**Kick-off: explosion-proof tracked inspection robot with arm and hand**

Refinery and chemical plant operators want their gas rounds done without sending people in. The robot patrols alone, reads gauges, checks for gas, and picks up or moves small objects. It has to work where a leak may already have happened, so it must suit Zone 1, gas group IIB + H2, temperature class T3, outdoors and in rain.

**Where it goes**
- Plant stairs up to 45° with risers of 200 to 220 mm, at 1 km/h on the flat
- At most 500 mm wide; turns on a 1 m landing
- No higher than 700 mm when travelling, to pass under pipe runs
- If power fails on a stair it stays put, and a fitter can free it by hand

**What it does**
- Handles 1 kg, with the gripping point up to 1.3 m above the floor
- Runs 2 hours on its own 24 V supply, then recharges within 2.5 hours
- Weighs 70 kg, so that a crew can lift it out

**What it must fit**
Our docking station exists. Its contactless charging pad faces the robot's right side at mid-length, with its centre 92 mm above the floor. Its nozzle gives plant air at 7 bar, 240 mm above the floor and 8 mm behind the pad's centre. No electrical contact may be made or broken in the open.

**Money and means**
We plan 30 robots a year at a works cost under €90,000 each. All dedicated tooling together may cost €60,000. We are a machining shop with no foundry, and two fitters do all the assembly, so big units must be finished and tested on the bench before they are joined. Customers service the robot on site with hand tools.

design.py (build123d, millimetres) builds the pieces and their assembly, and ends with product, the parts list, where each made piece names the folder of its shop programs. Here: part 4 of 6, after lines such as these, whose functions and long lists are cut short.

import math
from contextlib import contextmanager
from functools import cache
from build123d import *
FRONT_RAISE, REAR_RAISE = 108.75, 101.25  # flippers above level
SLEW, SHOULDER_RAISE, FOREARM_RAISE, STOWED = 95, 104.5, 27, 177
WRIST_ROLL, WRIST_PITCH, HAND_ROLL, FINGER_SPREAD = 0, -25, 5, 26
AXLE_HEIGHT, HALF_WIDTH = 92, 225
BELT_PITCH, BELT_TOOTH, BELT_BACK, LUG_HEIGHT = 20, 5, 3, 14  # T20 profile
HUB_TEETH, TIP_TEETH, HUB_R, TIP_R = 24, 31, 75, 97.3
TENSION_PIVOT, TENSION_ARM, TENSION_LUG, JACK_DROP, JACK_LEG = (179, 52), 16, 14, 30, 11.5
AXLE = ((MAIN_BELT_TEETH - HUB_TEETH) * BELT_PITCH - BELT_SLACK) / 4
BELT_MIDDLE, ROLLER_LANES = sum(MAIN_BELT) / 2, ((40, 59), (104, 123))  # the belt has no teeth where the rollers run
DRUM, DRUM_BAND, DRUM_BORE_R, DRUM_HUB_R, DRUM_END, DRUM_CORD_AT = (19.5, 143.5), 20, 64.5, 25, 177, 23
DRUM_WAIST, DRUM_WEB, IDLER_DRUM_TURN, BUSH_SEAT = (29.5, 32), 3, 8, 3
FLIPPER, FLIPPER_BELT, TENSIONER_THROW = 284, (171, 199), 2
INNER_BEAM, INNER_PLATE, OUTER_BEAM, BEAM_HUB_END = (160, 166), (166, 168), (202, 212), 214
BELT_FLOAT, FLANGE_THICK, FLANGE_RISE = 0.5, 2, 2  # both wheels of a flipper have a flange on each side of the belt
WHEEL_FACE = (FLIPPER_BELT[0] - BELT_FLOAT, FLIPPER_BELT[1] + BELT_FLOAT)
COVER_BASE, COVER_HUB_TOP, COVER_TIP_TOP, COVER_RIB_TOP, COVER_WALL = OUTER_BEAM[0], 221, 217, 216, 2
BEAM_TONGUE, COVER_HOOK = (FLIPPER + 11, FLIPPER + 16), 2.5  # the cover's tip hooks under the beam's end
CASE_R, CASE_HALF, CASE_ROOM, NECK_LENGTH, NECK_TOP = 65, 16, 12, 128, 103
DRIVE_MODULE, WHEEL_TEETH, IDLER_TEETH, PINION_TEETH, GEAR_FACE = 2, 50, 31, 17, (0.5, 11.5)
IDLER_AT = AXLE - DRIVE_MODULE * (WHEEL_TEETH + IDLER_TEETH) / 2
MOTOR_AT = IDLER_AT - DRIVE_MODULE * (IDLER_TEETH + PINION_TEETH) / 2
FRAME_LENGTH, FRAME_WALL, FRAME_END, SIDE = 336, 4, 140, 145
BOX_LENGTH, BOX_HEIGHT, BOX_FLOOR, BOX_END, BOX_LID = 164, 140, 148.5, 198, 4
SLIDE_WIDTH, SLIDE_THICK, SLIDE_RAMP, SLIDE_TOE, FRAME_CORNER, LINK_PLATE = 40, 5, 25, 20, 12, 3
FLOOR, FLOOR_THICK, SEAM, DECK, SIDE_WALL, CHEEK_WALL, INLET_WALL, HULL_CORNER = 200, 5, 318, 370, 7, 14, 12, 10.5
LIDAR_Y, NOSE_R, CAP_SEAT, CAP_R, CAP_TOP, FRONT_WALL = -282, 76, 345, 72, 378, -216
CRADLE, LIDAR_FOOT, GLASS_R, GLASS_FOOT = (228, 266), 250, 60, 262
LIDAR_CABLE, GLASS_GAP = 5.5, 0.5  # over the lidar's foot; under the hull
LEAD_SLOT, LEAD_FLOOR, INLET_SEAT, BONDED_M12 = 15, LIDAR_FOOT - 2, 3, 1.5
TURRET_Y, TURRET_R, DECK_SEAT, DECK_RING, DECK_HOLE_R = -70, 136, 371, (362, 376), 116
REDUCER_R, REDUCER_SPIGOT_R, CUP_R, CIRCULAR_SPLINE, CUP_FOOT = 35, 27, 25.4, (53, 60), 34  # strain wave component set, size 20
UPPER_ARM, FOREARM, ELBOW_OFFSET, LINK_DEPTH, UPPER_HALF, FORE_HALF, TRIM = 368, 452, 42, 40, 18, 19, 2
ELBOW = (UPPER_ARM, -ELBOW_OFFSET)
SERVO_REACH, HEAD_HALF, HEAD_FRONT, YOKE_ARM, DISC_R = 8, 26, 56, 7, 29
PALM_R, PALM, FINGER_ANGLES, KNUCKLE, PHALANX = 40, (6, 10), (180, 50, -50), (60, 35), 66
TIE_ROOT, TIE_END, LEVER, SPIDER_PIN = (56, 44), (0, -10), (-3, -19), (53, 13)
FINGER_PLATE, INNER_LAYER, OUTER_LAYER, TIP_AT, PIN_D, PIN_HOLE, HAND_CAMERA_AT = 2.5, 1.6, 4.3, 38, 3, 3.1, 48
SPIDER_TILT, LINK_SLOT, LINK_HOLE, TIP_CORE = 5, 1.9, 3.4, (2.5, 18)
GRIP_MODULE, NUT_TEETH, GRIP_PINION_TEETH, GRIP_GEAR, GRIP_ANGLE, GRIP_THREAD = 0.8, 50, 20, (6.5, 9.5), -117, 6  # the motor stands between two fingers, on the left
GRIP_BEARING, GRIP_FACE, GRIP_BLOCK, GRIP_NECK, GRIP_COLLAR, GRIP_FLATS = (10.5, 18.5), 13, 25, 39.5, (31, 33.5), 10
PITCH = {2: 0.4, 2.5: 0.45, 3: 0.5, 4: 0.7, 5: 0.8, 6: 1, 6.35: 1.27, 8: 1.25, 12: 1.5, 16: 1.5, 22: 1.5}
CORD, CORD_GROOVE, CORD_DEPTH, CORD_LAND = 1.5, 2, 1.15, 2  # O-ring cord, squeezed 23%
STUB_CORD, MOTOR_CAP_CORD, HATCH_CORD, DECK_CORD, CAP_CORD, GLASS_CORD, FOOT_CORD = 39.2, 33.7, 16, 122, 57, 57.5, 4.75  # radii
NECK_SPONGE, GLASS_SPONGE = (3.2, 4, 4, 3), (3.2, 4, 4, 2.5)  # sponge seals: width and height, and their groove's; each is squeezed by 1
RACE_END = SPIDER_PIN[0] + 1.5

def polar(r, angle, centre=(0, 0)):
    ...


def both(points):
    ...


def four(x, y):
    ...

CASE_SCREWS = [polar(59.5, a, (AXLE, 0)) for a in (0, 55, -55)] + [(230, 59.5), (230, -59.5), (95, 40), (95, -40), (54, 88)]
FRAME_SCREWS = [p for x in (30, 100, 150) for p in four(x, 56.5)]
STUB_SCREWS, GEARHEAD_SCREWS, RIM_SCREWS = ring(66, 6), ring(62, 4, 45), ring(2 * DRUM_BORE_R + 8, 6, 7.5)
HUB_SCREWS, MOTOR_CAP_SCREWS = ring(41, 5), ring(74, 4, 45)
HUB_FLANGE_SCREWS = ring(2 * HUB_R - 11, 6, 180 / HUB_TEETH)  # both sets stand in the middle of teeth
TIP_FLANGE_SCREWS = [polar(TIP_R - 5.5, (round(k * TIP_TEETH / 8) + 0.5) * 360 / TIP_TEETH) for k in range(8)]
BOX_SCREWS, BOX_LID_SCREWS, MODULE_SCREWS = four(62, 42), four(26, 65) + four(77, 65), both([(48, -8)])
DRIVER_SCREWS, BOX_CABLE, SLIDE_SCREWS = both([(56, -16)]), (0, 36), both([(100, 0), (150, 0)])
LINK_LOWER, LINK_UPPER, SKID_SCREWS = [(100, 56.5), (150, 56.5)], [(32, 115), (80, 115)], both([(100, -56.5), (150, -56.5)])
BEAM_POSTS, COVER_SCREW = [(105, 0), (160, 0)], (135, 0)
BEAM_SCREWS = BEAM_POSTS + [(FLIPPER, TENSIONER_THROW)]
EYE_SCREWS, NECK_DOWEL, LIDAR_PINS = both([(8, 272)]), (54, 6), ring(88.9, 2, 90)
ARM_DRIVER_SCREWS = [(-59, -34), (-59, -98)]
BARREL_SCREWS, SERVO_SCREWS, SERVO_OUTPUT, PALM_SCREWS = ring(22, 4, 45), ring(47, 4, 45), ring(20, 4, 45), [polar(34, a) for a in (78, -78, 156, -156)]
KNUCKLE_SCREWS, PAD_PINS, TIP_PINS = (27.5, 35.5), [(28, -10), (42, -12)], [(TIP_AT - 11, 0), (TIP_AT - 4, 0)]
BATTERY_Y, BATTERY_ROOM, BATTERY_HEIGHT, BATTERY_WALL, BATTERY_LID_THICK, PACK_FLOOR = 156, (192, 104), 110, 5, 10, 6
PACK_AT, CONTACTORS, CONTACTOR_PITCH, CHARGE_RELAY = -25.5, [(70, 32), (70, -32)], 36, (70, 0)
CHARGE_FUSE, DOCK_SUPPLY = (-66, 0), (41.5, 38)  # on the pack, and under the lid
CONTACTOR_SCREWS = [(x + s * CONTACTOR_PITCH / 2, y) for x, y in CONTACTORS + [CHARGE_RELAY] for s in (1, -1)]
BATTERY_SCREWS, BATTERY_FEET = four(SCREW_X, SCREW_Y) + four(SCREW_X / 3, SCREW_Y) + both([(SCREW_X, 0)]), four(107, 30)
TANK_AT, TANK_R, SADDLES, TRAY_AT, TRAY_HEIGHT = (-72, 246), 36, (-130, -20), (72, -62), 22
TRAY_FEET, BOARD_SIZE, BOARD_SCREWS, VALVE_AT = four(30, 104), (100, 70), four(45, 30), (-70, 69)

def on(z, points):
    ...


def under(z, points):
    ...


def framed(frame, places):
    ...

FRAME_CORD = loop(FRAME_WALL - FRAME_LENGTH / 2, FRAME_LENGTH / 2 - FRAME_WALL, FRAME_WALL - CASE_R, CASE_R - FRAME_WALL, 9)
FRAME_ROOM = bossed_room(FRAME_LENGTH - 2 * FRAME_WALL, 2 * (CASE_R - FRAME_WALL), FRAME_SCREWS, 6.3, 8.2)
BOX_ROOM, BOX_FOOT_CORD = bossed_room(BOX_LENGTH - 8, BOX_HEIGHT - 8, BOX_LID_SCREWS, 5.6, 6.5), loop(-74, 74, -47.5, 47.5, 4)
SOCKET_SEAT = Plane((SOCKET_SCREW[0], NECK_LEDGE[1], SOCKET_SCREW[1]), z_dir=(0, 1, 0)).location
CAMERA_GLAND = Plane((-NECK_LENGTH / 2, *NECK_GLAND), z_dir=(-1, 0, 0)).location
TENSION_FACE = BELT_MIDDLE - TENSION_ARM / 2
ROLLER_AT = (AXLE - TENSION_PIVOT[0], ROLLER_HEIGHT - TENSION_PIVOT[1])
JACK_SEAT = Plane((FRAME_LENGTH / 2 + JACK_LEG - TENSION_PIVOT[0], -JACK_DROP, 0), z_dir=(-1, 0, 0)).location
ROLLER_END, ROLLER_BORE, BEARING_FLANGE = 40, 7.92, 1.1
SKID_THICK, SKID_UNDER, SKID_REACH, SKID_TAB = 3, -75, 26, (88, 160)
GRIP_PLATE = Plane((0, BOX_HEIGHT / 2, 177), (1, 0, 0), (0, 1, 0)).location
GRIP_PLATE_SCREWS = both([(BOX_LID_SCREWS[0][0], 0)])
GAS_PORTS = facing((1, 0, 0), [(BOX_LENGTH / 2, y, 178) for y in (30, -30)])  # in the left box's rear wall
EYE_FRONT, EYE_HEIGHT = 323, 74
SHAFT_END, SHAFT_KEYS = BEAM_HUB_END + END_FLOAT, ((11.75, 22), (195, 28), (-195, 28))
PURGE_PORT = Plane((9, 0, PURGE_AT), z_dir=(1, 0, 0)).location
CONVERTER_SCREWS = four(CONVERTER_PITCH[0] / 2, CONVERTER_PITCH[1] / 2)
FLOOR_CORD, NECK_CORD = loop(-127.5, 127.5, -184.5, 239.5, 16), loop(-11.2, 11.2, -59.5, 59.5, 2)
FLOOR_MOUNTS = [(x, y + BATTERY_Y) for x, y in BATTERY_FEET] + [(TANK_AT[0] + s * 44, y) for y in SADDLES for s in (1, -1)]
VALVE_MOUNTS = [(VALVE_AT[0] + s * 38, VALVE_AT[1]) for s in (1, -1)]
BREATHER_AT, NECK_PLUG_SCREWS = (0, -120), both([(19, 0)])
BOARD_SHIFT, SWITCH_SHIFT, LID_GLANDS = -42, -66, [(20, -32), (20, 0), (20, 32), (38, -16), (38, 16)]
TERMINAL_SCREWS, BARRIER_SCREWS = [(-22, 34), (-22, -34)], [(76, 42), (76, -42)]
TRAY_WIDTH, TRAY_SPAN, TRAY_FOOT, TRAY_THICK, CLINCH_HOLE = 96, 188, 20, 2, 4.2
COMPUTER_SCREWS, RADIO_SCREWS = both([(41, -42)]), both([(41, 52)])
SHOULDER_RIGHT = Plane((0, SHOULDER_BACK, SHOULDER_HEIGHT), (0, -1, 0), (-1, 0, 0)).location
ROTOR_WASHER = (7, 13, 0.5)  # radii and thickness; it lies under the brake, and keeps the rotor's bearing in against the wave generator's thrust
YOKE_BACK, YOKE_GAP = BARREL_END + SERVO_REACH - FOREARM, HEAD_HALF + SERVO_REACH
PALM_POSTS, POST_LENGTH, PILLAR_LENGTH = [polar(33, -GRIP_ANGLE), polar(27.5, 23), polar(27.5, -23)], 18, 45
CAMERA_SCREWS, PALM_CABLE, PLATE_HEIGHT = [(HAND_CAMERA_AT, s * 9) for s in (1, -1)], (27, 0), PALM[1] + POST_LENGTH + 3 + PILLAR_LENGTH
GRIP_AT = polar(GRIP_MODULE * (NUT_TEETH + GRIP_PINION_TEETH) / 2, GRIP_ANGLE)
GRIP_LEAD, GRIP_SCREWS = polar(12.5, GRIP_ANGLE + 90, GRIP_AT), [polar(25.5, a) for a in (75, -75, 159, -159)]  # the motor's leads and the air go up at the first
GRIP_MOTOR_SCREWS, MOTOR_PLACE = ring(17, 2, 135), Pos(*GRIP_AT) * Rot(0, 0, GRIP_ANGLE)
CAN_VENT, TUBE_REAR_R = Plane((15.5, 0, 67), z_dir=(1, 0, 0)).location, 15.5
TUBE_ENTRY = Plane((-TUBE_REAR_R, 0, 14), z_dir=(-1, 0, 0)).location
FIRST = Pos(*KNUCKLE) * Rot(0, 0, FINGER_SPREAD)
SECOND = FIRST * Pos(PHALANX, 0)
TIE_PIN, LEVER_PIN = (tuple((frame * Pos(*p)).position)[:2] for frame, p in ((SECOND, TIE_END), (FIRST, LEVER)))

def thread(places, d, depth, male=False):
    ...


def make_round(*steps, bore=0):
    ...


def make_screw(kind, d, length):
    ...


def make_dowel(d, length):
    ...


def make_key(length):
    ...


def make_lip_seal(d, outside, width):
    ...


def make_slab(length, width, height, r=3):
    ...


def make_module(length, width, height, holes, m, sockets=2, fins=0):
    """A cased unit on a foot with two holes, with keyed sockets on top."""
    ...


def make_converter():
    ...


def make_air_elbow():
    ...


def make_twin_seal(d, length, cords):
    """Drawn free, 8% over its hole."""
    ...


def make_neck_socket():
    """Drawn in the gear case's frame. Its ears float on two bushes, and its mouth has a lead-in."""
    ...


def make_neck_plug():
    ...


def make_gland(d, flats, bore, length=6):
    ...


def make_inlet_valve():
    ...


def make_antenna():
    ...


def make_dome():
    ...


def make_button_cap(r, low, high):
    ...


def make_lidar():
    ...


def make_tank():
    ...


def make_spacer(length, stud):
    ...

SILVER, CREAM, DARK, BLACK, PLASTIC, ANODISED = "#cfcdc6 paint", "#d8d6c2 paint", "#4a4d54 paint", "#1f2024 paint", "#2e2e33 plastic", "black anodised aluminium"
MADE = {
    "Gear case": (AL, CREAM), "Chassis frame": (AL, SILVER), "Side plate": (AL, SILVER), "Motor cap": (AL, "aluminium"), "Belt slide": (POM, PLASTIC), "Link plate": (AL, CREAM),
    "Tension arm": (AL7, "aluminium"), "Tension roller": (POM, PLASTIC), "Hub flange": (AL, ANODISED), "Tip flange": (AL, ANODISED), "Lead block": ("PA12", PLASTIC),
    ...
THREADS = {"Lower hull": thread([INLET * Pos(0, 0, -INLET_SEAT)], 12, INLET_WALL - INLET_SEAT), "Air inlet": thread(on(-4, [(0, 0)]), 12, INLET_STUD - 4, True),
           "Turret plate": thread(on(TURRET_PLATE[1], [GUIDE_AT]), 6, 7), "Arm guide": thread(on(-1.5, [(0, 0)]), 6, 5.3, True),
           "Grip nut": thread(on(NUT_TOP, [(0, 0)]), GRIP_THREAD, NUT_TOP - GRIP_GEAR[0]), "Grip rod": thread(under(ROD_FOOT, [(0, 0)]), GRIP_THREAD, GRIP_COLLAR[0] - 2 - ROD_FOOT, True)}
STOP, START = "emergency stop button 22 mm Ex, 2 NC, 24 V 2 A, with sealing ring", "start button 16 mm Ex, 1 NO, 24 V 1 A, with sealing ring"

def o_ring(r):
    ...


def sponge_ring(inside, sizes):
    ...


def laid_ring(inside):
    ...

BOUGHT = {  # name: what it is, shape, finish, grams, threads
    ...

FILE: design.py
    "Rotor washer": ("stainless shim washer 14x26x0.5", lambda: make_round(0, ROTOR_WASHER[1:], bore=ROTOR_WASHER[0]), "stainless steel", 1.5),
    "Bearing spacer": ("spacer ring 19x22x4.5", lambda: make_round(0, (10.97, 4.5), bore=9.5), "steel", 3), "Clamp sleeve": ("spacer ring 19x22x12", lambda: make_round(0, (10.97, 12), bore=9.5), "steel", 9),
    "Frame seal": laid_ring(FRAME_CORD), "Plate seal": laid_ring(FRAME_ROOM), "Box seal": laid_ring(BOX_ROOM), "Box foot seal": laid_ring(BOX_FOOT_CORD), "Floor seal": laid_ring(FLOOR_CORD),
    "Neck seal": sponge_ring(NECK_CORD, NECK_SPONGE), "Glass seal": sponge_ring(Face(Wire.make_circle(GLASS_CORD - CORD_LAND)), GLASS_SPONGE),
    "Stub seal": o_ring(STUB_CORD), "Motor cap seal": o_ring(MOTOR_CAP_CORD), "Drum seal": o_ring(DRUM_BORE_R - CORD_DEPTH + CORD / 2), "Hatch seal": o_ring(HATCH_CORD),
    "Deck seal": o_ring(DECK_CORD), "Cap seal": o_ring(CAP_CORD), "Foot seal": o_ring(FOOT_CORD), "Reducer seal": o_ring(REDUCER_R - CORD_DEPTH + CORD / 2),
    "Bonded seal M3": ("bonded sealing washer 3.3x5.7x1, stainless and NBR", lambda: make_round(0, (2.85, 1), bore=1.65), "stainless steel", 0.1),
    "Bonded seal M4": ("bonded sealing washer 4.5x7x1, stainless and NBR", lambda: make_round(0, (3.5, 1), bore=2.25), "stainless steel", 0.2),
    "Bonded seal M5": ("bonded sealing washer 5.7x9x1, stainless and NBR", lambda: make_round(0, (4.5, 1), bore=2.85), "stainless steel", 0.3),
    "Bonded seal M12": ("bonded sealing washer 12.7x18x1.5, stainless and NBR", lambda: make_round(0, (9, BONDED_M12), bore=6.35), "stainless steel", 1.2),
    "Charging window": ("tempered glass 146x114x8", lambda: make_slab(146, 114, 8, 8), "#c3cbd0 paint", 330),
    "Charging coil": ("potted receiver coil on ferrite, 24 V 250 W", lambda: make_slab(128, 100, 7, 30), "copper", 260),
    "Charge controller": ("potted wireless charge rectifier 29.4 V 8 A, with blocking diode and an auxiliary output ahead of it", lambda: make_module(96, 50, 22, MODULE_SCREWS, 4, 3, 8), "aluminium", 160),
    "Gas detector": ("intrinsically safe four-gas detector with sampling pump, 5 V 1 W", lambda: make_module(96, 56, 34, MODULE_SCREWS, 4, 1), "#d9b312 plastic", 240),
    "Gas vent": ("stainless vent M16x1.5 with a water-tight gas membrane and a push-in port 4", lambda: make_round(-8, (8, 0), (10, 3), (9, 7)), "stainless steel", 16, thread(on(0, [(0, 0)]), 16, 8, True)),
    "Neck socket": ("floating drawer socket: 6 contacts 30 A, 12 for signals, 12 set apart for safe circuits, 2 air ports", make_neck_socket, PLASTIC, 45), "Neck plug": ("drawer plug: 6 contacts 30 A, 12 for signals, 12 set apart for safe circuits, 2 air ports", make_neck_plug, PLASTIC, 40),
    "Barrier": ("Ex isolating barrier, five channels 5 V 0.7 A, for supply and data", lambda: make_module(74, 30, 16, BARRIER_SCREWS, 3, 4), "#3b6ea5 plastic", 110),
    "Terminal strip": ("terminal strip for intrinsically safe circuits, 16 poles", lambda: make_module(58, 22, 12, TERMINAL_SCREWS, 3, 4), "#3b6ea5 plastic", 30),
    "Axle driver": ("two-axis servo driver 24 V, 2 x 15 A, 30 A peak, brake outputs, CAN", lambda: make_module(112, 60, 24, DRIVER_SCREWS, 4, 5, 12), BLACK, 250),
    "Arm driver": ("two-axis servo driver 24 V, 2 x 5 A, 10 A peak, brake outputs, CAN, with a 6 A bus outlet and an audio amplifier", lambda: make_module(64, 24, 48, ARM_DRIVER_SCREWS, 3, 3), BLACK, 130),
    "Computer": ("fanless computer 12 V 30 W with inertial unit, Ethernet and CAN", lambda: make_module(90, 96, 38, COMPUTER_SCREWS, 3, 4, 9), BLACK, 520),
    "Radio": ("LTE and wireless LAN router 12 V 6 W, with isolating barriers", lambda: make_module(90, 70, 26, RADIO_SCREWS, 3, 5), "#3b6ea5 paint", 210),
    "Power converter": ("DC/DC converter 24 V to 12 V 5 A and 5 V 3 A, conduction cooled", make_converter, "aluminium", 280, thread(under(0, CONVERTER_SCREWS), 4, 9)),
    "Air regulator": ("air regulator and Ex make-up solenoid valve 24 V 2 W, 7 bar to 1 kPa", lambda: make_module(76, 30, 48, VALVE_MOUNTS, 4, 3), "aluminium", 210),
    "Fuse block": ("power distribution block 24 V 60 A with six electronic fuses that reset themselves", lambda: make_module(76, 30, 30, VALVE_MOUNTS, 4, 4), "#b5302a plastic", 110),
    "Pressure switch": ("intrinsically safe differential pressure switch 200 Pa, 5 V 1 mA", lambda: make_module(24, 30, 18, both([(12, 0)]), 3, 1), PLASTIC, 25),
    "Air tank": ("aluminium air tank 0.6 l, 10 bar, with filling check valve, outlet and safety valve", make_tank, "aluminium", 330),
    "Battery pack": ("lithium-ion battery 24 V 15 Ah, seven cells in series, with protection board, thermistor, 40 A fuse and a tap fused at 2 A", lambda: make_slab(140, 103, 76, 11), "#2f5fa8 plastic", 2600),
    "Contactor": ("DC contactor 60 A, coil 24 V 3 W", lambda: make_module(26, 34, 42, both([(CONTACTOR_PITCH / 2, 0)]), 3, 1), PLASTIC, 90),
    "Charge relay": ("two-pole DC relay 16 A, coil 24 V 1 W", lambda: make_module(26, 26, 28, both([(CONTACTOR_PITCH / 2, 0)]), 3, 1), PLASTIC, 40),
    "Charge fuse": ("blade fuse 10 A 58 V in a holder with leads", lambda: make_slab(30, 16, 10), "#b5302a plastic", 12),
    "Dock supply": ("potted isolated DC/DC converter 18-36 V to 24 V 12 W, 1.5 kV, with input fuse and leads", lambda: make_slab(12, 24, 11, 1), PLASTIC, 9),
    "Battery pad": ("EPDM foam pad 120x14x40", lambda: make_slab(120, 14, 40), "black foam", 9),  # squeezed 30% between pack and lid
    "Spacer": ("male-female spacer M3x8", lambda: make_spacer(8, 4), "brass", 1.5, thread(on(8, [(0, 0)]), 3, 6) + thread(on(0, [(0, 0)]), 3, 4, True)),
    "Palm post": ("male-female spacer M3x18", lambda: make_spacer(POST_LENGTH, 4), "stainless steel", 3, thread(on(POST_LENGTH, [(0, 0)]), 3, 6) + thread(on(0, [(0, 0)]), 3, 4, True)),
    "Palm pillar": ("male-female spacer M3x45", lambda: make_spacer(PILLAR_LENGTH, 8), "blackened steel", 7, thread(on(PILLAR_LENGTH, [(0, 0)]), 3, 6) + thread(on(0, [(0, 0)]), 3, 8, True)),
    "Lidar": ("16-line lidar 103 x 72, 12 V 8 W", make_lidar, "#3f86c4 paint", 830, thread(under(0, [(0, 0)]), 6.35, 9)),
    "Tripod screw": ("screw 1/4-20 x 9/16", lambda: make_round(-14.3, (3.175, 0), (5.5, 3.5)), "stainless steel", 5, thread(on(0, [(0, 0)]), 6.35, 14.3, True)),
    "Bonded seal 1/4": ("bonded sealing washer 6.7x11x1, stainless and NBR", lambda: make_round(0, (5.5, 1), bore=3.35), "stainless steel", 0.4),
    "Lidar glass": ("borosilicate glass tube 120 x 5 x 55.5", lambda: make_round(GLASS_FOOT, (GLASS_R, SEAM - GLASS_GAP), bore=GLASS_R - 5), "clear", 225),
    "Dome": ("glass dome 38", make_dome, "clear", 10), "Dome camera": ("fisheye camera module 5 V 1 W", lambda: make_round(-14, (8.95, 2), (7, 7), (4.5, 9)), BLACK, 15),
    "Side camera": ("camera module 14 mm behind glass, 5 V 1 W", lambda: make_round(-10, (6.95, -0.5)), BLACK, 5),
    "Cable sleeve": ("cable sleeve 5x14 NBR", lambda: make_round(-14, (2.5, 0), bore=1.5), "black rubber", 0.2),
    "Track camera": ("intrinsically safe potted camera module 18 mm, 5 V 1 W", lambda: make_round(-26, (8.95, -8), (6, -4.5)), BLACK, 12),
    "Track window": ("tempered glass 22x26x3", lambda: make_slab(21.8, 25.8, 3, 3.2), "clear", 4),
    "Hand camera": ("intrinsically safe potted inspection camera with ring light and thermal imager, 5 V 3 W", lambda: make_round(24, (13.95, 69), (8, 71)), "#30343c paint", 55),
    "Microphone": ("intrinsically safe microphone capsule 5 V", lambda: make_round(0, (2.95, 3)), "steel", 0.3), "Loudspeaker": ("sealed loudspeaker 28 mm, 8 ohm 2 W", lambda: make_round(0, (14, 3), (9, 8)), BLACK, 12),
    "Leak sensor": ("intrinsically safe pressure switch M5, 200 Pa, 5 V 1 mA, with sealing ring", lambda: make_round(-5, (2.5, 0), (6, 9), (9.5, 15), (2, 15.5)), "stainless steel", 12, thread(on(0, [(0, 0)]), 5, 5, True)),
    "Antenna": ("Ex antenna for LTE and wireless LAN, M12", make_antenna, "#1c1c1f plastic", 40, thread(on(0, [(0, 0)]), 12, 10, True)),
    "Stop switch": (STOP, lambda: make_round(-34, (10, -10), (11, 0), (18, 9), (13, 14), bore=5.1), "#e3b81c plastic", 45, thread(on(0, [(0, 0)]), 22, 10, True)), "Stop button": (STOP, lambda: make_button_cap(17, 18, 30), "#d0291e plastic", 12),
    "Start switch": (START, lambda: make_round(-26, (7, -10), (8, 0), (11, 12), bore=5.1), "#1d2b22 plastic", 20, thread(on(0, [(0, 0)]), 16, 10, True)), "Start button": (START, lambda: make_button_cap(10, 15, 22), "white plastic", 4),
    "Check valve": ("twin check valve M12x1.5, 10 bar, one to a push-in outlet 4 and one to an M5 side port", make_inlet_valve, "stainless steel", 35, thread(under(INLET_WALL, [(0, 0)]), 12, 10) + thread([PURGE_PORT], 5, 6)),
    "Purge manifold": ("throttle M5, 45 l/min at 7 bar, with four push-in outlets", lambda: make_round(-4, (2.5, 0), (4, 4), (7, 20)), "brass", 18, thread(on(0, [(0, 0)]), 5, 4, True)),
    "Arm vent": ("relief valve M5, 1.3 kPa, with sealing ring, spark arrestor and an intrinsically safe flow switch for 1 l/min", lambda: make_round(-3, (2.5, 0), (5, 9), (4, 13)), "stainless steel", 6, thread(on(0, [(0, 0)]), 5, 3, True)),
    "Air elbow": ("push-in elbow fitting M5 for hose 4, with sealing ring", make_air_elbow, "steel", 4, thread(on(0, [(0, 0)]), 5, 3.5, True)),
    "Ear washer": ("stainless washer 4.3x15x1.2", lambda: make_round(0, (7.5, 1.2), bore=2.15), "stainless steel", 1.5),
    "Breather": ("sintered flame-arresting breather M8 with sealing ring and three push-in ports 3", lambda: make_round(-9, (4, 0), (6, 4), (5, 10)), "stainless steel", 10, thread(on(0, [(0, 0)]), 8, 9, True)),
    "Relief valve": ("relief valve M12, 2 kPa, with spark arrestor and an intrinsically safe flow switch for 38 l/min", lambda: make_round(-10, (6, 0), (10, 5), (8, 13)), "stainless steel", 25, thread(on(0, [(0, 0)]), 12, 10, True)),
    "Gland M12": ("Ex cable gland M12x1.5, with sealing ring", lambda: make_gland(12, 15, 6), "steel", 12, thread(on(0, [(0, 0)]), 12, 6, True)),
    "Flameproof gland": ("flameproof cable gland M12x1.5, long thread", lambda: make_gland(12, 15, 6, BATTERY_LID_THICK), "steel", 16, thread(on(0, [(0, 0)]), 12, BATTERY_LID_THICK, True)),
    "Gland M8": ("Ex cable gland M8, with sealing ring", lambda: make_gland(8, 11, 3), "steel", 6, thread(on(0, [(0, 0)]), 8, 6, True)),
}
BEARINGS = {"688": (8, 16, 5, 10.6, 0), "F688": (8, 16, 5, 10.6, 5), "6000": (10, 26, 8, 15, 0), "708": (8, 22, 7, 12.9, 12), "6800": (10, 19, 5, 12.9, 0), "6802": (15, 24, 5, 17.9, 0), "6804": (20, 32, 7, 23.8, 0), "6807": (35, 47, 7, 38.8, 29), "6808": (40, 52, 7, 44, 33)}

# ---- Putting it together. Each call below places copies and is a step of the order of assembly.
pieces, makers, placed, bodies, joins, stack, joints, couples, loops, drives = {}, {}, {}, {"chassis": []}, [], [[]], [], [], [], []
X, Y, Z, DOWN = (1, 0, 0), (0, 1, 0), (0, 0, 1), (0, 0, -1)


def at(frame, *point):
    return [round(v, 3) for v in (frame * Pos(*point)).position]


def toward(frame, way):
    return [round(v, 6) for v in (frame * Pos(*way)).position - frame.position]


def buy(name, what, maker, finish, grams, threads=None):
    material = {"black rubber": "rubber NBR", "black foam": "foam", "clear": "glass"}.get(finish, "glass" if "glass " in what[:15] else None)
    extras = {"grams": grams, "threads": threads, "material": material}
    pieces[name], makers[name] = {"bought": what, "finish": finish, **{k: v for k, v in extras.items() if v}}, maker


def copy(name, place, body):
    if name in MADE:
        folder = name.lower().replace(" ", "_")
        pieces[name], makers[name] = {"folder": folder, "material": MADE[name][0], "finish": MADE[name][1], **({"threads": THREADS[name]} if name in THREADS else {})}, globals()["make_" + folder]
    elif name in BOUGHT:
        buy(name, *BOUGHT[name])
        if name.endswith("circlip"):  # sprung into its groove
            pieces[name]["flexible"] = True
    placed.setdefault(name, []).append(place)
    bodies.setdefault(body, []).append(label := f"{name}-{len(placed[name])}")
    return label


def step(labels, way, travel=200):
    stack[-1].append({"put": labels, "from": way, "travel": travel} if stack[-1] else {"put": labels})


def put(name, place, body="chassis", way=Z, **joined):
    """way: where it comes from, in its own coordinates; joined: kind=copy."""
    step([label := copy(name, place, body)], toward(place, way))
    for kind, others in joined.items():
        joins.extend([label, other, kind] for other in ([others] if isinstance(others, str) else others))
    return label


def by_way(frame, *moves):
    """The last step's way in, as straight moves from its place outward."""
    stack[-1][-1] = {"put": stack[-1][-1]["put"], "path": [toward(frame, move) for move in moves]}


def put_all(name, places, body="chassis", way=Z, **joined):
    labels = [copy(name, p, body) for p in places]
    for direction in dict.fromkeys(tuple(toward(p, way)) for p in places):
        step([label for label, p in zip(labels, places) if tuple(toward(p, way)) == direction], list(direction))
    joins.extend([label, other, kind] for label in labels for kind, other in joined.items())
    return labels


def put_unit(way, *parts):
    """The fixed and the moving parts of one bought unit, each as (name, place, body)."""
    step(labels := [copy(*part) for part in parts], toward(parts[0][1], way))
    return labels


@contextmanager
def group(name, frame=Location(), way=Z):
    stack.append([])
    yield
    name, steps = f"{name} {sum(map(len, placed.values()))}", stack.pop()
    first = not stack[-1] or all("group" in s for s in stack[-1])
    stack[-1] += [{"group": name, "steps": steps}, {"put": ["@" + name]} if first else {"put": ["@" + name], "from": toward(frame, way), "travel": 450}]


def screws(kind, d, length, frame, places, body="chassis"):
    # Each gets medium thread locker, which also seals a thread that goes through a wall; it is not listed as a join
    standard = {"Cap": "ISO4762", "Sunk": "ISO10642", "Button": "ISO7380"}[kind]
    buy(name := f"{kind} screw M{d}x{length}", f"{standard} M{d}x{length}", lambda: make_screw(standard, d, length), "stainless steel", 0)
    return put_all(name, framed(frame, places), body)


def sealed_screws(kind, d, length, frame, places, body="chassis"):
    put_all(f"Bonded seal M{d}", framed(frame, places), body)
    screws(kind, d, length, frame, [p * Pos(0, 0, 1) for p in places], body)


def dowels(d, length, places, body, *pressed, way=Z):
    buy(name := f"Dowel {d}x{length}", f"hardened stainless dowel pin {d}x{length}, ISO 8734 C1", lambda: make_dowel(d, length), "stainless steel", round(0.0061 * d * d * length, 1))
    labels = put_all(name, places, body, way)
    joins.extend([label, other, "press"] for label in labels for other in pressed)
    return labels


def key(length, place, body, shaft):
    buy(name := f"Key {length}", f"parallel key DIN 6885 A 6x6x{length}", lambda: make_key(length), "steel", round(0.27 * length))
    return put(name, place, body, X, press=shaft)


def bearing(size, place, inner_body, outer_body, way, seat=None, shaft=None, seated="press"):
    """A bearing with two seals; returns its inner ring."""
    d, outside, width, race, grams = BEARINGS[size]
    kind = {"708": "angular contact", "F688": "flanged ball"}.get(size, "ball")
    what = f"{kind} bearing {size}-2RS {d}x{outside}x{width}" if grams else f"BEARING {size}"
    buy(inner := f"Bearing {size} inner ring", what, lambda: make_round(0, (race / 2, width), bore=d / 2), "steel", round(0.4 * grams))
    rim = [(outside / 2, width - BEARING_FLANGE), (outside / 2 + 1, width)] if size[0] == "F" else [(outside / 2, width)]
    buy(outer := f"Bearing {size} outer ring", what, lambda: make_round(0, *rim, bore=race / 2 + 0.05), "steel", round(0.6 * grams))
    rings = put_unit(way, (inner, place, inner_body), (outer, place, outer_body))
    joins.extend([label, other, kind] for label, other, kind in zip(rings, (shaft, seat), ("press", seated)) if other)  # on a shaft of the nominal size it is a light push fit
    return rings[0]


def seal(d, outside, width, place, body, way, seat):
    buy(name := f"Lip seal {d}x{outside}", f"shaft lip seal {d}x{outside}x{width} NBR", lambda: make_lip_seal(d, outside, width), "black rubber", round(d * width / 25))
    return put(name, place, body, way, press=seat)


def grommet(d, length, place, body, wall):
    buy(name := f"Grommet {d}", f"cable grommet {d}x{length} NBR", lambda: make_round(-length, (d / 2, 0), (d / 2 + 1.2, 1.2), bore=d / 2 - 0.8), "black rubber", round(d * length / 250, 1))
    put(name, place, body, press=wall)


def cable_seal(d, length, cord, place, body, wall):
    """Grips its cable, and holds the pressure."""
    buy(name := f"{'Cable' if length > 2 else 'Short cable'} seal {d}x{cord}", f"sealing grommet {d}x{length} NBR, for cable {cord}", lambda: make_round(-length, (d / 2, 0), (d / 2 + 1.2, 1.2), bore=cord / 2), "black rubber", round(d * d * length / 1200, 1))
    put(name, place, body, press=wall)


def twin_seal(d, length, cords, place, body, wall):
    """Grips the cable and the air hose, and holds the pressure."""
    buy(name := f"Twin seal {d}x{length}", f"sealing grommet {d}x{length} NBR, for cable {cords[0]} and hose {cords[1]}", lambda: make_twin_seal(d, length, cords), "black rubber", round(d * d * length / 1500, 1))
    put(name, place, body, press=wall)


def corded_belt(kind, place, body):
    """The rubber is pressed over its cords."""
    with group("belt", place):
        cords = put(f"{kind} cords", place, body)
        track = put(f"{kind} belt", place, body, overmould=cords)
    return track


def hinge(name, on_body, frame, way=Z, span=None, after=None):
    joints.append({"name": name, "type": "hinge", "on": on_body, "moves": name, "at": at(frame, 0, 0, 0), "axis": toward(frame, way), **({"range": span} if span else {}), **({"after": after} if after else {})})


def drive(joint, by, rated, peak, speed):
    drives.append({"joint": joint, "by": by, "rated": rated, "peak": peak, "speed": speed, "brake": True})


def meshing(angle, teeth, way, other):
    """The turn of a gear that lies in direction way from one that is turned by angle."""
    return way + 180 + 180 / other - (angle - way) * teeth / other


def spin(angle):
    return Rot(0, 0, angle)


SIDES = {side: Pos(0, 0, AXLE_HEIGHT) * spin(turn) * Plane.YZ.location for side, turn in (("left", 0), ("right", 180))}
RAISE, FLIP = {"front": FRONT_RAISE, "rear": REAR_RAISE}, Rot(180, 0, 0)
ENDS = {"left": {-1: "front", 1: "rear"}, "right": {-1: "rear", 1: "front"}}  # each side drives its track at -1 and a pair of flippers at 1
TURRET = Pos(0, TURRET_Y) * spin(SLEW)
UPPER = TURRET * SHOULDER_RIGHT * spin(SHOULDER_RAISE)
FORE = UPPER * Pos(*ELBOW) * spin(FOREARM_RAISE - SHOULDER_RAISE)
BARREL = FORE * Pos(0, ELBOW_OFFSET) * Rot(0, 90, 0)
YOKE = FORE * Pos(FOREARM, ELBOW_OFFSET) * Rot(WRIST_ROLL, 0, 0)
HEAD = YOKE * spin(WRIST_PITCH)
YOKE_CABLE = Plane((YOKE_BACK + 7, 0, 0), (0, 1, 0), (1, 0, 0)).location
HAND_SERVO = HEAD * Plane((HEAD_FRONT, 0, 0), (0, 1, 0), (1, 0, 0)).location
HAND = HAND_SERVO * Pos(0, 0, SERVO_REACH) * spin(HAND_ROLL)
BATTERY, TRAY = Pos(0, BATTERY_Y, FLOOR), Pos(*TRAY_AT, FLOOR)
BATTERY_LID, NOSE = BATTERY * Pos(0, 0, BATTERY_HEIGHT), Pos(0, LIDAR_Y)
BOARD, LID_TOP = BATTERY_LID * Pos(BOARD_SHIFT, 0, -8) * FLIP, BATTERY_LID * Pos(0, 0, BATTERY_LID_THICK)
found = {}


def pulley(side, e):
    return f"{side} track" if e < 0 else f"{side} idler drum"


def flipper_turn(side, e):
    return 90 - e * (90 - RAISE[ENDS[side][e]])


def gear_turns(side, e):
    wheel, way = (0 if e < 0 else flipper_turn(side, e)), 90 + 90 * e
    idler = meshing(wheel, WHEEL_TEETH, way, IDLER_TEETH)
    return wheel, idler, meshing(idler, IDLER_TEETH, way, PINION_TEETH)


def axle_drive(side, e):
    return f"{side} track" if e < 0 else f"{ENDS[side][e]} flippers"


def build_case_half(side):
    frame = SIDES[side]
    found[side, "case"] = put("Gear case", frame)
    put("Frame seal", frame * Pos(0, 0, CASE_HALF))
    found[side, "frame"] = put("Chassis frame", frame)
    screws("Cap", 4, 16, frame, under(9, FRAME_SCREWS))
    for e in (-1, 1):
        axle, motor, name = frame * Pos(e * AXLE, 0), frame * Pos(e * MOTOR_AT, 0), axle_drive(side, e)
        wheel_turn, _, pinion_turn = gear_turns(side, e)
        put("Stub seal", axle * Pos(0, 0, CASE_HALF))
        found[side, e, "stub"] = stub = put("Stub axle", axle)
        screws("Sunk", 4, 10, axle, under(CASE_ROOM, STUB_SCREWS))
        kind, face = "Track motor" if e < 0 else "Swing motor", motor * Pos(0, 0, CASE_HALF)
        unit = put_unit(Z, (kind, face * spin(90 - 90 * e), "chassis"), (kind + " shaft", face * spin(pinion_turn), name + " pinion"))
        screws("Sunk", 5, 10, motor, under(CASE_ROOM, GEARHEAD_SCREWS))
        race = bearing("6807", axle * Pos(0, 0, CASE_ROOM), name, "chassis", DOWN, stub)
        found[side, e, "gear"] = put("Track gear" if e < 0 else "Flipper gear", axle * spin(wheel_turn), name, DOWN, press=race)
        found[side, e, "pinion"] = put("Drive pinion", motor * spin(pinion_turn), name + " pinion", DOWN, glue=unit[1])
        if e < 0:
            drive(name, unit, 35, 60, 250)
        else:
            drive(name, unit, 160, 180, 24)  # rising on the flippers takes 135 N m; at 200 the brake slips, and so spares the gears


def build_idlers(side, way):
    for e in (-1, 1):
        name, place = axle_drive(side, e), SIDES[side] * Pos(e * IDLER_AT, 0) * spin(gear_turns(side, e)[1])
        with group("idler", place, way):
            found[side, e, "idler"] = gear = put("Idler gear", place, name + " idler")
            put("Needle bearing", place, name + " idler", press=gear)


def build_drum(side, e):
    place, body = SIDES[side] * Pos(e * AXLE, 0) * spin(0 if e < 0 else IDLER_DRUM_TURN), pulley(side, e)
    swing, stub = f"{ENDS[side][e]} flippers", found[side, e, "stub"]
    with group("drum", place):
        found[side, e, "drum"] = drum = put("Drum", place, body)
        bearing("6808", place * Pos(0, 0, 139), "chassis", body, DOWN, drum, stub)
        with group("drum flange", place, DOWN):
            flange = put("Drum flange", place, body)
            put("Drum seal", place * Pos(0, 0, DRUM_CORD_AT + CORD_DEPTH - CORD / 2), body)
        screws("Sunk", 3, 10, place, under(17, RIM_SCREWS), body)
        bearing("6808", place * Pos(0, 0, 29), "chassis", body, DOWN, flange, stub)
        seal(45, 55, 5, place * Pos(0, 0, 23.5), body, DOWN, flange)
        seal(20, 30, 5, place * Pos(0, 0, 163), body, Z, drum)
        bearing("6804", place * Pos(0, 0, DRUM_END - 7), swing, body, Z, drum, found[swing])
    return place


def build_tensioner(side, e):
    """Returns the copies that are let down while the belt goes on."""
    frame, body, before = SIDES[side], f"{ENDS[side][e]} {side} rollers", {label for labels in bodies.values() for label in labels}
    place = frame * Pos(e * TENSION_PIVOT[0], TENSION_PIVOT[1], BELT_MIDDLE) * Rot(0, 90 - 90 * e, 0)
    axle = place * Pos(*ROLLER_AT)
    with group("tension arm", place, Y):
        arm = put("Tension arm", place)
        races = [bearing("F688", axle * turn * Pos(0, 0, TENSION_ARM / 2 + BEARING_FLANGE - 5), body, "chassis", Z, arm) for turn in (Location(), FLIP)]
        pin = put("Roller axle", axle, body, press=races)
        for turn in (Location(), FLIP):
            put("Tension roller", axle * turn, body, press=pin)
        put("Jack nut", place * JACK_SEAT)
        put("Jack screw", place * JACK_SEAT * Pos(0, 0, JACK_LEG - 4))
    hinge(body, "chassis", axle)
    return [label for labels in bodies.values() for label in labels if label not in before]


def build_side(side):
    frame = SIDES[side]
    bottom = frame * Pos(0, -CASE_R, BELT_MIDDLE) * spin(180) * Rot(-90, 0, 0)
    put("Belt slide", bottom)
    screws("Sunk", 4, 12, bottom, on(SLIDE_THICK, SLIDE_SCREWS))
    drums = {e: build_drum(side, e) for e in (-1, 1)}
    lowered = build_tensioner(side, -1) + build_tensioner(side, 1)
    track = corded_belt("Main", frame * Pos(-AXLE, 0), "chassis")
    stack[-1][-1]["aside"] = dict.fromkeys(lowered, [0, 0, -BELT_TOOTH - 0.5])
    screws("Cap", 8, 30, frame, on(TENSION_FACE + TENSION_ARM, both([TENSION_PIVOT])))
    couples.append({"follows": pulley(side, 1), "drive": pulley(side, -1), "between": [found[side, 1, "drum"], found[side, -1, "drum"]], "belt": track})
    for e, place in drums.items():
        put("Guide disc", place * Pos(0, 0, DRUM[1]), pulley(side, e))
        screws("Sunk", 3, 10, place, on(DRUM[1] + 3, RIM_SCREWS), pulley(side, e))
    with group("side plate", frame):
        plate = put("Side plate", frame)
        put("Plate seal", frame * Pos(0, 0, FRAME_END) * FLIP)
        put("Axle driver", frame * Pos(0, DRIVER_SCREWS[0][1], FRAME_END) * Rot(0, 180, 0))
        screws("Cap", 4, 6, frame, under(FRAME_END - 2, DRIVER_SCREWS))
    screws("Sunk", 4, 14, frame, on(SIDE, [p for p in FRAME_SCREWS if abs(p[0]) < BOX_LENGTH / 2]))
    for e in (-1, 1):
        put("Motor cap seal", cap := frame * Pos(e * MOTOR_AT, 0, SIDE))
        put("Motor cap", cap)
        screws("Button", 3, 6, cap, on(2.5, MOTOR_CAP_SCREWS))
    put("Skid", frame * Pos(0, 0, SIDE))
    screws("Button", 4, 16, frame, on(SIDE + SKID_THICK, SKID_SCREWS))
    put("Box foot seal", frame * Pos(0, 0, SIDE))
    with group("box", frame):
        box = put("Side box" if side == "left" else "Charger box", frame)
        if side == "right":
            put("Box grip", frame * GRIP_PLATE)
            screws("Sunk", 3, 10, frame * GRIP_PLATE, on(5, GRIP_PLATE_SCREWS))
        else:
            put_all("Gas vent", framed(frame, GAS_PORTS))
    screws("Cap", 4, 8, frame, on(BOX_FLOOR, BOX_SCREWS))
    if side == "right":
        grommet(20, 9, frame * Pos(*BOX_CABLE, BOX_FLOOR), "chassis", box)
    else:
        cable_seal(20, 9, 3, frame * Pos(*BOX_CABLE, BOX_FLOOR), "chassis", [box, plate])
    put("Gas detector" if side == "left" else "Charge controller", frame * Pos(0, MODULE_SCREWS[0][1], BOX_FLOOR))
    screws("Cap", 4, 10, frame, on(BOX_FLOOR + 2, MODULE_SCREWS))
    lid = frame * Pos(0, 0, BOX_END)
    with group("box lid", lid):
        label = put("Box lid" if side == "left" else "Window frame", lid)
        put("Box seal", lid * FLIP)
        if side == "right":
            glass = put("Charging window", lid * FLIP, glue=label)
            put("Charging coil", lid * FLIP * Pos(0, 0, 8), glue=glass)
    screws("Sunk", 3, 10, lid, on(BOX_LID, BOX_LID_SCREWS))


def build_flipper(side, e):
    end, turn, drum_turn = ENDS[side][e], flipper_turn(side, e), 0 if e < 0 else IDLER_DRUM_TURN
    axle, body, tip_body = SIDES[side] * Pos(e * AXLE, 0), f"{end} flippers", f"{end} {side} tip wheel"
    place = axle * spin(turn)
    tip = place * Pos(FLIPPER, 0)
    key(28, place * Pos(0, 0, SHAFT_KEYS[1][0]), body, found[body])
    with group("flipper", place):
        beam = put("Inner beam", place, body)
        put("Flipper bush", place, body, press=beam)
        put("Inner plate", place, body)
        put_all("Flipper post", framed(place, on(0, BEAM_POSTS)), body)
        put("Belt guide", place, body)
        with group("tip wheel", place):
            wheel = put("Tip wheel", tip, tip_body)
            races = [bearing("6802", tip * Pos(0, 0, z), body, tip_body, way, wheel) for z, way in ((FLIPPER_BELT[0], DOWN), (FLIPPER_BELT[1] - 5, Z))]
            put("Tip axle", tip, body, press=races)
            put("Tip spacer", tip, body, DOWN)
        screws("Sunk", 6, 20, place, under(INNER_BEAM[0], BEAM_SCREWS), body)
    hub_place = axle * spin(min((drum_turn - 3.75, drum_turn - 41.25), key=lambda a: abs(math.remainder(a - turn, 360 / HUB_TEETH))))
    hub = put("Hub wheel", hub_place, pulley(side, e))
    put_all("Drive bush", framed(axle * spin(drum_turn), on(DRUM_END, HUB_SCREWS)), pulley(side, e))
    screws("Cap", 4, 18, axle * spin(drum_turn), on(DRUM_END + 7, HUB_SCREWS), pulley(side, e))
    track = corded_belt("Flipper", place, body)
    for name, frame, holes, carrier in (("Hub flange", hub_place, HUB_FLANGE_SCREWS, pulley(side, e)), ("Tip flange", tip, TIP_FLANGE_SCREWS, tip_body)):
        put(name, frame * Pos(0, 0, WHEEL_FACE[1]), carrier)
        screws("Sunk", 3, 10, frame, on(WHEEL_FACE[1] + FLANGE_THICK, holes), carrier)
    put("Outer beam", place, body)
    screws("Sunk", 6, 20, place, on(OUTER_BEAM[1], BEAM_SCREWS), body)
    put("Flipper cover", place, body)
    by_way(place, (BEAM_TONGUE[1] - BEAM_TONGUE[0] - 0.5, 0, 0), (0, 0, 100))
    screws("Sunk", 4, 12, place, on(COVER_RIB_TOP, [COVER_SCREW]), body)
    put("Hub cap", place, body)
    screws("Sunk", 8, 25, place, on(HALF_WIDTH, [(0, 0)]), body)
    hinge(tip_body, body, tip, Z if side == "left" else DOWN)
    couples.append({"follows": tip_body, "drive": pulley(side, e), "between": [wheel, hub], "belt": track})


def build_chassis():
    left = SIDES["left"]
    build_case_half("left")
    pins = dowels(12, 32, framed(left, on(-CASE_HALF, both([(IDLER_AT, 0)]))), "chassis", way=DOWN)
    washers = lambda z: put_all("Idler washer", framed(left, on(z, both([(IDLER_AT, 0)]))), way=DOWN)
    washers(GEAR_FACE[1])
    build_idlers("left", DOWN)
    washers(0)
    build_idlers("right", Z)
    washers(-GEAR_FACE[1])
    put_all("Thrust washer", framed(left, on(0, both([(AXLE, 0)]))), way=DOWN)
    with group("right case", SIDES["right"]):
        build_case_half("right")
    for pin, sides in zip(pins, (SIDES, reversed(SIDES))):
        joins.extend([pin, found[side, "case"], kind] for side, kind in zip(sides, ("press", "glue")))
    put("Neck socket", left, way=Y)
    for side, frame in SIDES.items():
        screws("Cap", 4, 20, frame, on(CASE_HALF - 5, CASE_SCREWS))
        put("Float bush", frame * SOCKET_SEAT)
        screws("Cap", 3, 10, frame * SOCKET_SEAT, on(4, [(0, 0)]))
        put("Guide pin", frame * Pos(NECK_DOWEL[0], NECK_TOP, NECK_DOWEL[1]) * Rot(-90, 0, 0), glue=found[side, "case"])
        put("Gland M8", frame * CAMERA_GLAND)
        put("Drive sleeve", frame * Pos(-AXLE, 0), f"{side} track", glue=found[side, -1, "gear"])
        swing, shaft = axle_drive(side, 1), frame * Pos(AXLE, 0) * spin(flipper_turn(side, 1))
        with group("swing shaft", shaft):
            found[swing] = put("Swing shaft", shaft, swing)
            for turn in (0, 180):
                key(SHAFT_KEYS[0][1], shaft * Pos(0, 0, SHAFT_KEYS[0][0]) * spin(turn), swing, found[swing])
        forward = Z if side == "left" else DOWN
        raised = RAISE[ENDS[side][1]]
        hinge(f"{side} track", "chassis", frame * Pos(-AXLE, 0), forward)
        hinge(pulley(side, 1), "chassis", frame * Pos(AXLE, 0), forward)
        hinge(swing, "chassis", frame * Pos(AXLE, 0), Z, [-90 - raised, 115 - raised])
        for e in (-1, 1):
            name, way = axle_drive(side, e), forward if e < 0 else Z
            hinge(name + " idler", "chassis", frame * Pos(e * IDLER_AT, 0), way)
            hinge(name + " pinion", "chassis", frame * Pos(e * MOTOR_AT, 0), way)
            couples.append({"follows": name + " idler", "drive": name, "ratio": -WHEEL_TEETH / IDLER_TEETH, "between": [found[side, e, "idler"], found[side, e, "gear"]]})
            couples.append({"follows": name + " pinion", "drive": name + " idler", "ratio": -IDLER_TEETH / PINION_TEETH, "between": [found[side, e, "pinion"], found[side, e, "idler"]]})
    for turn in (180, 0):
        eye = Pos(0, 0, AXLE_HEIGHT) * spin(turn)
        front = eye * Plane((0, EYE_FRONT, EYE_HEIGHT), (1, 0, 0), (0, 1, 0)).location
        housing = put("Camera housing", eye)
        screws("Cap", 3, 16, eye, on(EYE_HEIGHT + 1, EYE_SCREWS))
        put("Track camera", front, glue=housing)
        put("Track window", front * Pos(0, 0, -4), glue=housing)
    for side in SIDES:
        build_side(side)

def build_floor():
    floor = put("Hull floor", Location())
    put("Floor seal", Pos(0, 0, FLOOR))
    put("Neck seal", Pos(0, 0, FLOOR - FLOOR_THICK) * FLIP, glue=floor)
    put("Neck plug", Pos(0, 0, FLOOR))
    screws("Cap", 3, 8, Location(), on(FLOOR + 3, NECK_PLUG_SCREWS))
    put_all("Breather", under(FLOOR - FLOOR_THICK, [BREATHER_AT]))
    put_all("Foot seal", on(FLOOR, FLOOR_MOUNTS[:4]))
    put("Battery case", BATTERY)
    screws("Sunk", 5, 12, Location(), under(FLOOR - FLOOR_THICK, FLOOR_MOUNTS[:4]))
    pack = put("Battery pack", BATTERY * Pos(PACK_AT, 0, PACK_FLOOR))
    put_all("Battery pad", framed(BATTERY, on(PACK_FLOOR + 70, [(PACK_AT, 44), (PACK_AT, -44)])), glue=pack)
    put("Charge fuse", BATTERY * Pos(*CHARGE_FUSE, PACK_FLOOR + 76), glue=pack)
    with group("battery lid"):
        lid = put("Battery lid", BATTERY_LID)
        put("Dock supply", BATTERY_LID * under(0, [DOCK_SUPPLY])[0], glue=lid)
        put_all("Flameproof gland", framed(LID_TOP, on(0, LID_GLANDS)))
        put_all("Contactor", framed(BATTERY_LID, under(0, CONTACTORS)))
        put_all("Charge relay", framed(BATTERY_LID, under(0, [CHARGE_RELAY])))
        screws("Cap", 3, 6, BATTERY_LID, under(-2, CONTACTOR_SCREWS))
        put_all("Spacer", framed(BOARD, on(-8, BOARD_SCREWS)))
        put("Interlock board", BOARD)
        screws("Cap", 3, 6, BOARD, on(1.6, BOARD_SCREWS))
    screws("Cap", 5, 20, LID_TOP, on(0, BATTERY_SCREWS))
    put_all("Pressure switch", framed(LID_TOP, on(0, [(SWITCH_SHIFT, 24), (SWITCH_SHIFT, -24)])))
    for name, holes in (("Terminal strip", TERMINAL_SCREWS), ("Barrier", BARRIER_SCREWS)):
        put(name, LID_TOP * Pos(holes[0][0], 0) * spin(90))
    screws("Cap", 3, 6, LID_TOP, framed(Pos(SWITCH_SHIFT, 0), on(2, four(12, 24))) + on(2, TERMINAL_SCREWS + BARRIER_SCREWS))
    saddles = put_all("Tank saddle", on(FLOOR, [(TANK_AT[0], y) for y in SADDLES]))
    screws("Cap", 4, 10, Location(), on(FLOOR + 5, FLOOR_MOUNTS[4:]))
    put("Air tank", Pos(TANK_AT[0], -166, TANK_AT[1]) * Rot(-90, 0, 0), way=DOWN, glue=saddles)
    put("Air regulator", Pos(*VALVE_AT, FLOOR))
    put("Fuse block", Pos(-VALVE_AT[0], VALVE_AT[1], FLOOR))
    screws("Cap", 4, 6, Location(), on(FLOOR + 2, both(VALVE_MOUNTS)))
    with group("tray"):
        tray = put("Tray", TRAY)
        put_all("Clinch nut", framed(TRAY, under(TRAY_HEIGHT - TRAY_THICK, COMPUTER_SCREWS + RADIO_SCREWS)), press=tray)
    screws("Cap", 4, 6, TRAY, on(TRAY_THICK, TRAY_FEET))
    for name, holes in (("Computer", COMPUTER_SCREWS), ("Radio", RADIO_SCREWS)):
        put(name, TRAY * Pos(0, holes[0][1], TRAY_HEIGHT))
        screws("Cap", 3, 6, TRAY, on(TRAY_HEIGHT + 2, holes))


def build_finger(number, angle):
    frame = HAND * spin(angle) * Plane((0, 0, 0), (0, 0, 1), (0, 1, 0)).location
    first, second, tie, link = (f"finger {number} {part}" for part in ("root", "end", "tie", "link"))
    short, long = (lambda f, points: framed(f, on(-4, points))), (lambda f, points: framed(f, on(-7, points)))
    bar = lambda a, b: frame * Pos(*a) * spin(math.degrees(math.atan2(b[1] - a[1], b[0] - a[0])))
    with group("finger", HAND):
        knuckle = put("Knuckle", frame, "hand")
        put("Finger tie", bar(TIE_ROOT, TIE_PIN), tie, X)
        dowels(3, 8, short(frame, [TIE_ROOT]), "hand", knuckle)
        with group("finger end", frame * SECOND, X):
            tip = put("Finger tip", tip_place := frame * SECOND * Plane((TIP_AT, 0, 0), (0, 1, 0), (1, 0, 0)).location, second)
            ends = [put("Second phalanx", frame * SECOND * Pos(0, 0, z), second, way) for z, way in ((INNER_LAYER, Z), (-INNER_LAYER - FINGER_PLATE, DOWN))]
            dowels(3, 8, short(frame * SECOND, TIP_PINS), second, tip, *ends)
            put("Tip cap", tip_place, second, glue=tip)
        dowels(3, 8, short(frame * SECOND, [TIE_END]), second, *ends)
        roots = [put("First phalanx", frame * FIRST * Pos(0, 0, z), first, way) for z, way in ((OUTER_LAYER, Z), (-OUTER_LAYER - FINGER_PLATE, DOWN))]
        dowels(3, 14, long(frame * FIRST, [(0, 0), (PHALANX, 0)]), first, *roots)
        put("Finger pad", frame * FIRST, first, (0, -1, 0))
        dowels(3, 14, long(frame * FIRST, PAD_PINS), first, *roots)
    screws("Sunk", 3, 10, HAND, under(PALM[0], [polar(r, angle) for r in KNUCKLE_SCREWS]), "hand")
    hinge(first, "hand", frame * FIRST)
    hinge(second, first, frame * SECOND)
    hinge(tie, "hand", frame * Pos(*TIE_ROOT))
    hinge(link, first, frame * Pos(*LEVER_PIN))
    loops.extend([{"between": [tie, second], "at": at(frame, *TIE_PIN, 0), "axis": toward(frame, Z)}, {"between": [link, "spider"], "type": "ball", "at": at(frame, *SPIDER_PIN, 0), "axis": toward(frame, Z)}])
    return frame, roots


def build_grip_drive():
    """0.21 N m at the motor, 2.5:1 and a lead of 1 give 800 N at a friction of 0.15; 525 rpm give 3.5 mm/s."""
    motor, turned_pinion = HAND * MOTOR_PLACE, HAND * Pos(*GRIP_AT) * spin(meshing(0, NUT_TEETH, GRIP_ANGLE, GRIP_PINION_TEETH))
    housing = put("Grip housing", HAND, "hand")
    unit = put_unit(Z, ("Grip motor", motor, "hand"), ("Grip motor shaft", turned_pinion, "grip pinion"))
    screws("Sunk", 3, 6, motor, under(PALM[1], GRIP_MOTOR_SCREWS), "hand")
    with group("grip nut", HAND, DOWN):
        nut = put("Grip nut", HAND, "grip nut")
        bearing("6000", HAND * Pos(0, 0, GRIP_BEARING[0]), "grip nut", "hand", Z, housing, nut, "glue")
        put("Nut circlip", HAND * Pos(0, 0, GRIP_BEARING[1]), "grip nut", clamp=nut)
        rod = put("Grip rod", HAND, "grip")
    pinion = put("Grip pinion", turned_pinion, "grip pinion", DOWN, press=unit[1])
    seal(6, 12, 3, HAND * Pos(0, 0, GRIP_NECK - 3), "hand", Z, housing)
    joints.append({"name": "grip", "type": "slide", "on": "hand", "moves": "grip", "at": at(HAND, 0, 0, SPIDER_PIN[0]), "axis": toward(HAND, DOWN), "range": [-1, 9]})
    hinge("grip nut", "hand", HAND)
    hinge("grip pinion", "hand", motor)
    couples.append({"follows": "grip nut", "drive": "grip", "ratio": 360 / PITCH[GRIP_THREAD], "between": [nut, rod]})
    couples.append({"follows": "grip pinion", "drive": "grip nut", "ratio": -NUT_TEETH / GRIP_PINION_TEETH, "between": [pinion, nut]})
    drive("grip", unit, 800, 1000, 3.5)
    return housing


def build_hand():
    palm = put("Palm", HAND, "hand")
    cable_seal(4, 2, 2, HAND * Pos(*PALM_CABLE, PALM[1]), "hand", palm)
    with group("grip drive", HAND):
        housing = build_grip_drive()
    screws("Sunk", 3, 8, HAND, under(PALM[0], GRIP_SCREWS), "hand")
    put_all("Palm post", framed(HAND, on(PALM[1], PALM_POSTS)), "hand")
    put("Palm ring", ring_place := HAND * Pos(0, 0, PALM[1] + POST_LENGTH), "hand")
    put("Grip can", HAND * MOTOR_PLACE, "hand", glue=housing)
    put("Arm vent", HAND * MOTOR_PLACE * CAN_VENT, "hand")
    with group("spider", HAND):
        spider, centre = put("Spider", HAND, "spider"), HAND * Pos(0, 0, SPIDER_PIN[0])
        joins.append([put_unit(Z, ("Spider race", centre, "spider"), ("Spider ball", centre, "grip"))[0], spider, "press"])
        put("Race circlip", HAND * Pos(0, 0, RACE_END), "spider")
        for number, angle in enumerate(FINGER_ANGLES, 1):
            frame = HAND * spin(angle) * Plane((0, 0, 0), (0, 0, 1), (0, 1, 0)).location
            lean = math.degrees(math.atan2(LEVER_PIN[1] - SPIDER_PIN[1], LEVER_PIN[0] - SPIDER_PIN[0]))
            put("Finger link", frame * Pos(*SPIDER_PIN) * spin(lean), f"finger {number} link", X)
            dowels(3, 8, framed(frame, on(-4, [SPIDER_PIN])), "spider", spider)
    with group("spider cap", HAND):
        cap = put("Spider cap", HAND, "grip")
        cushion = put("Spider ring", centre * Pos(0, 0, 3.5), "grip", DOWN, glue=cap)
    screws("Cap", 3, 16, centre, on(8.5, [(0, 0)]), "grip")
    joints.append({"name": "spider", "type": "ball", "on": "grip", "moves": "spider", "at": at(centre, 0, 0, 0), "axis": toward(HAND, Z), "holds_by": [cushion, spider],
                   "range": {"tilt": [-SPIDER_TILT, SPIDER_TILT], "lean": [-SPIDER_TILT, SPIDER_TILT], "turn": [0, 0]}, "after": {"grip": 4}})
    for number, angle in enumerate(FINGER_ANGLES, 1):
        frame, roots = build_finger(number, angle)
        dowels(3, 14, framed(frame, on(-7, [LEVER_PIN])), f"finger {number} root", *roots, way=DOWN if number == 1 else Z)
    put_all("Palm pillar", framed(ring_place, on(3, PALM_POSTS)), "hand")
    put("Palm plate", plate := HAND * Pos(0, 0, PLATE_HEIGHT), "hand")
    screws("Button", 3, 8, plate, on(3, PALM_POSTS), "hand")
    screws("Button", 3, 6, plate, on(3, [GRIP_AT]), "hand")
    tube = put("Camera tube", camera := HAND * Pos(HAND_CAMERA_AT, 0, PALM[1]), "hand")
    screws("Sunk", 3, 8, HAND, under(PALM[0], CAMERA_SCREWS), "hand")
    grommet(5, 2, camera * TUBE_ENTRY, "hand", tube)
    put("Hand camera", camera, "hand", glue=tube)


def servo(kind, place, output, on_body, name, rated, peak, speed, slip_ring=None):
    """slip_ring: how far the servo's back lies behind its flange, if the cables pass it by one."""
    with group("servo", place):
        unit = put_unit(Z, (kind, place, on_body), (kind + " output", output, name))
        if slip_ring:
            stator, rotor = put_unit(DOWN, ("Slip ring", place * Pos(0, 0, -slip_ring), on_body), ("Slip ring rotor", output * Pos(0, 0, -slip_ring), name))
            joins.extend([[stator, unit[0], "glue"], [rotor, unit[1], "press"]])
    screws("Cap", 2.5, 10, place, on(4, SERVO_SCREWS), on_body)
    drive(name, unit, rated, peak, speed)
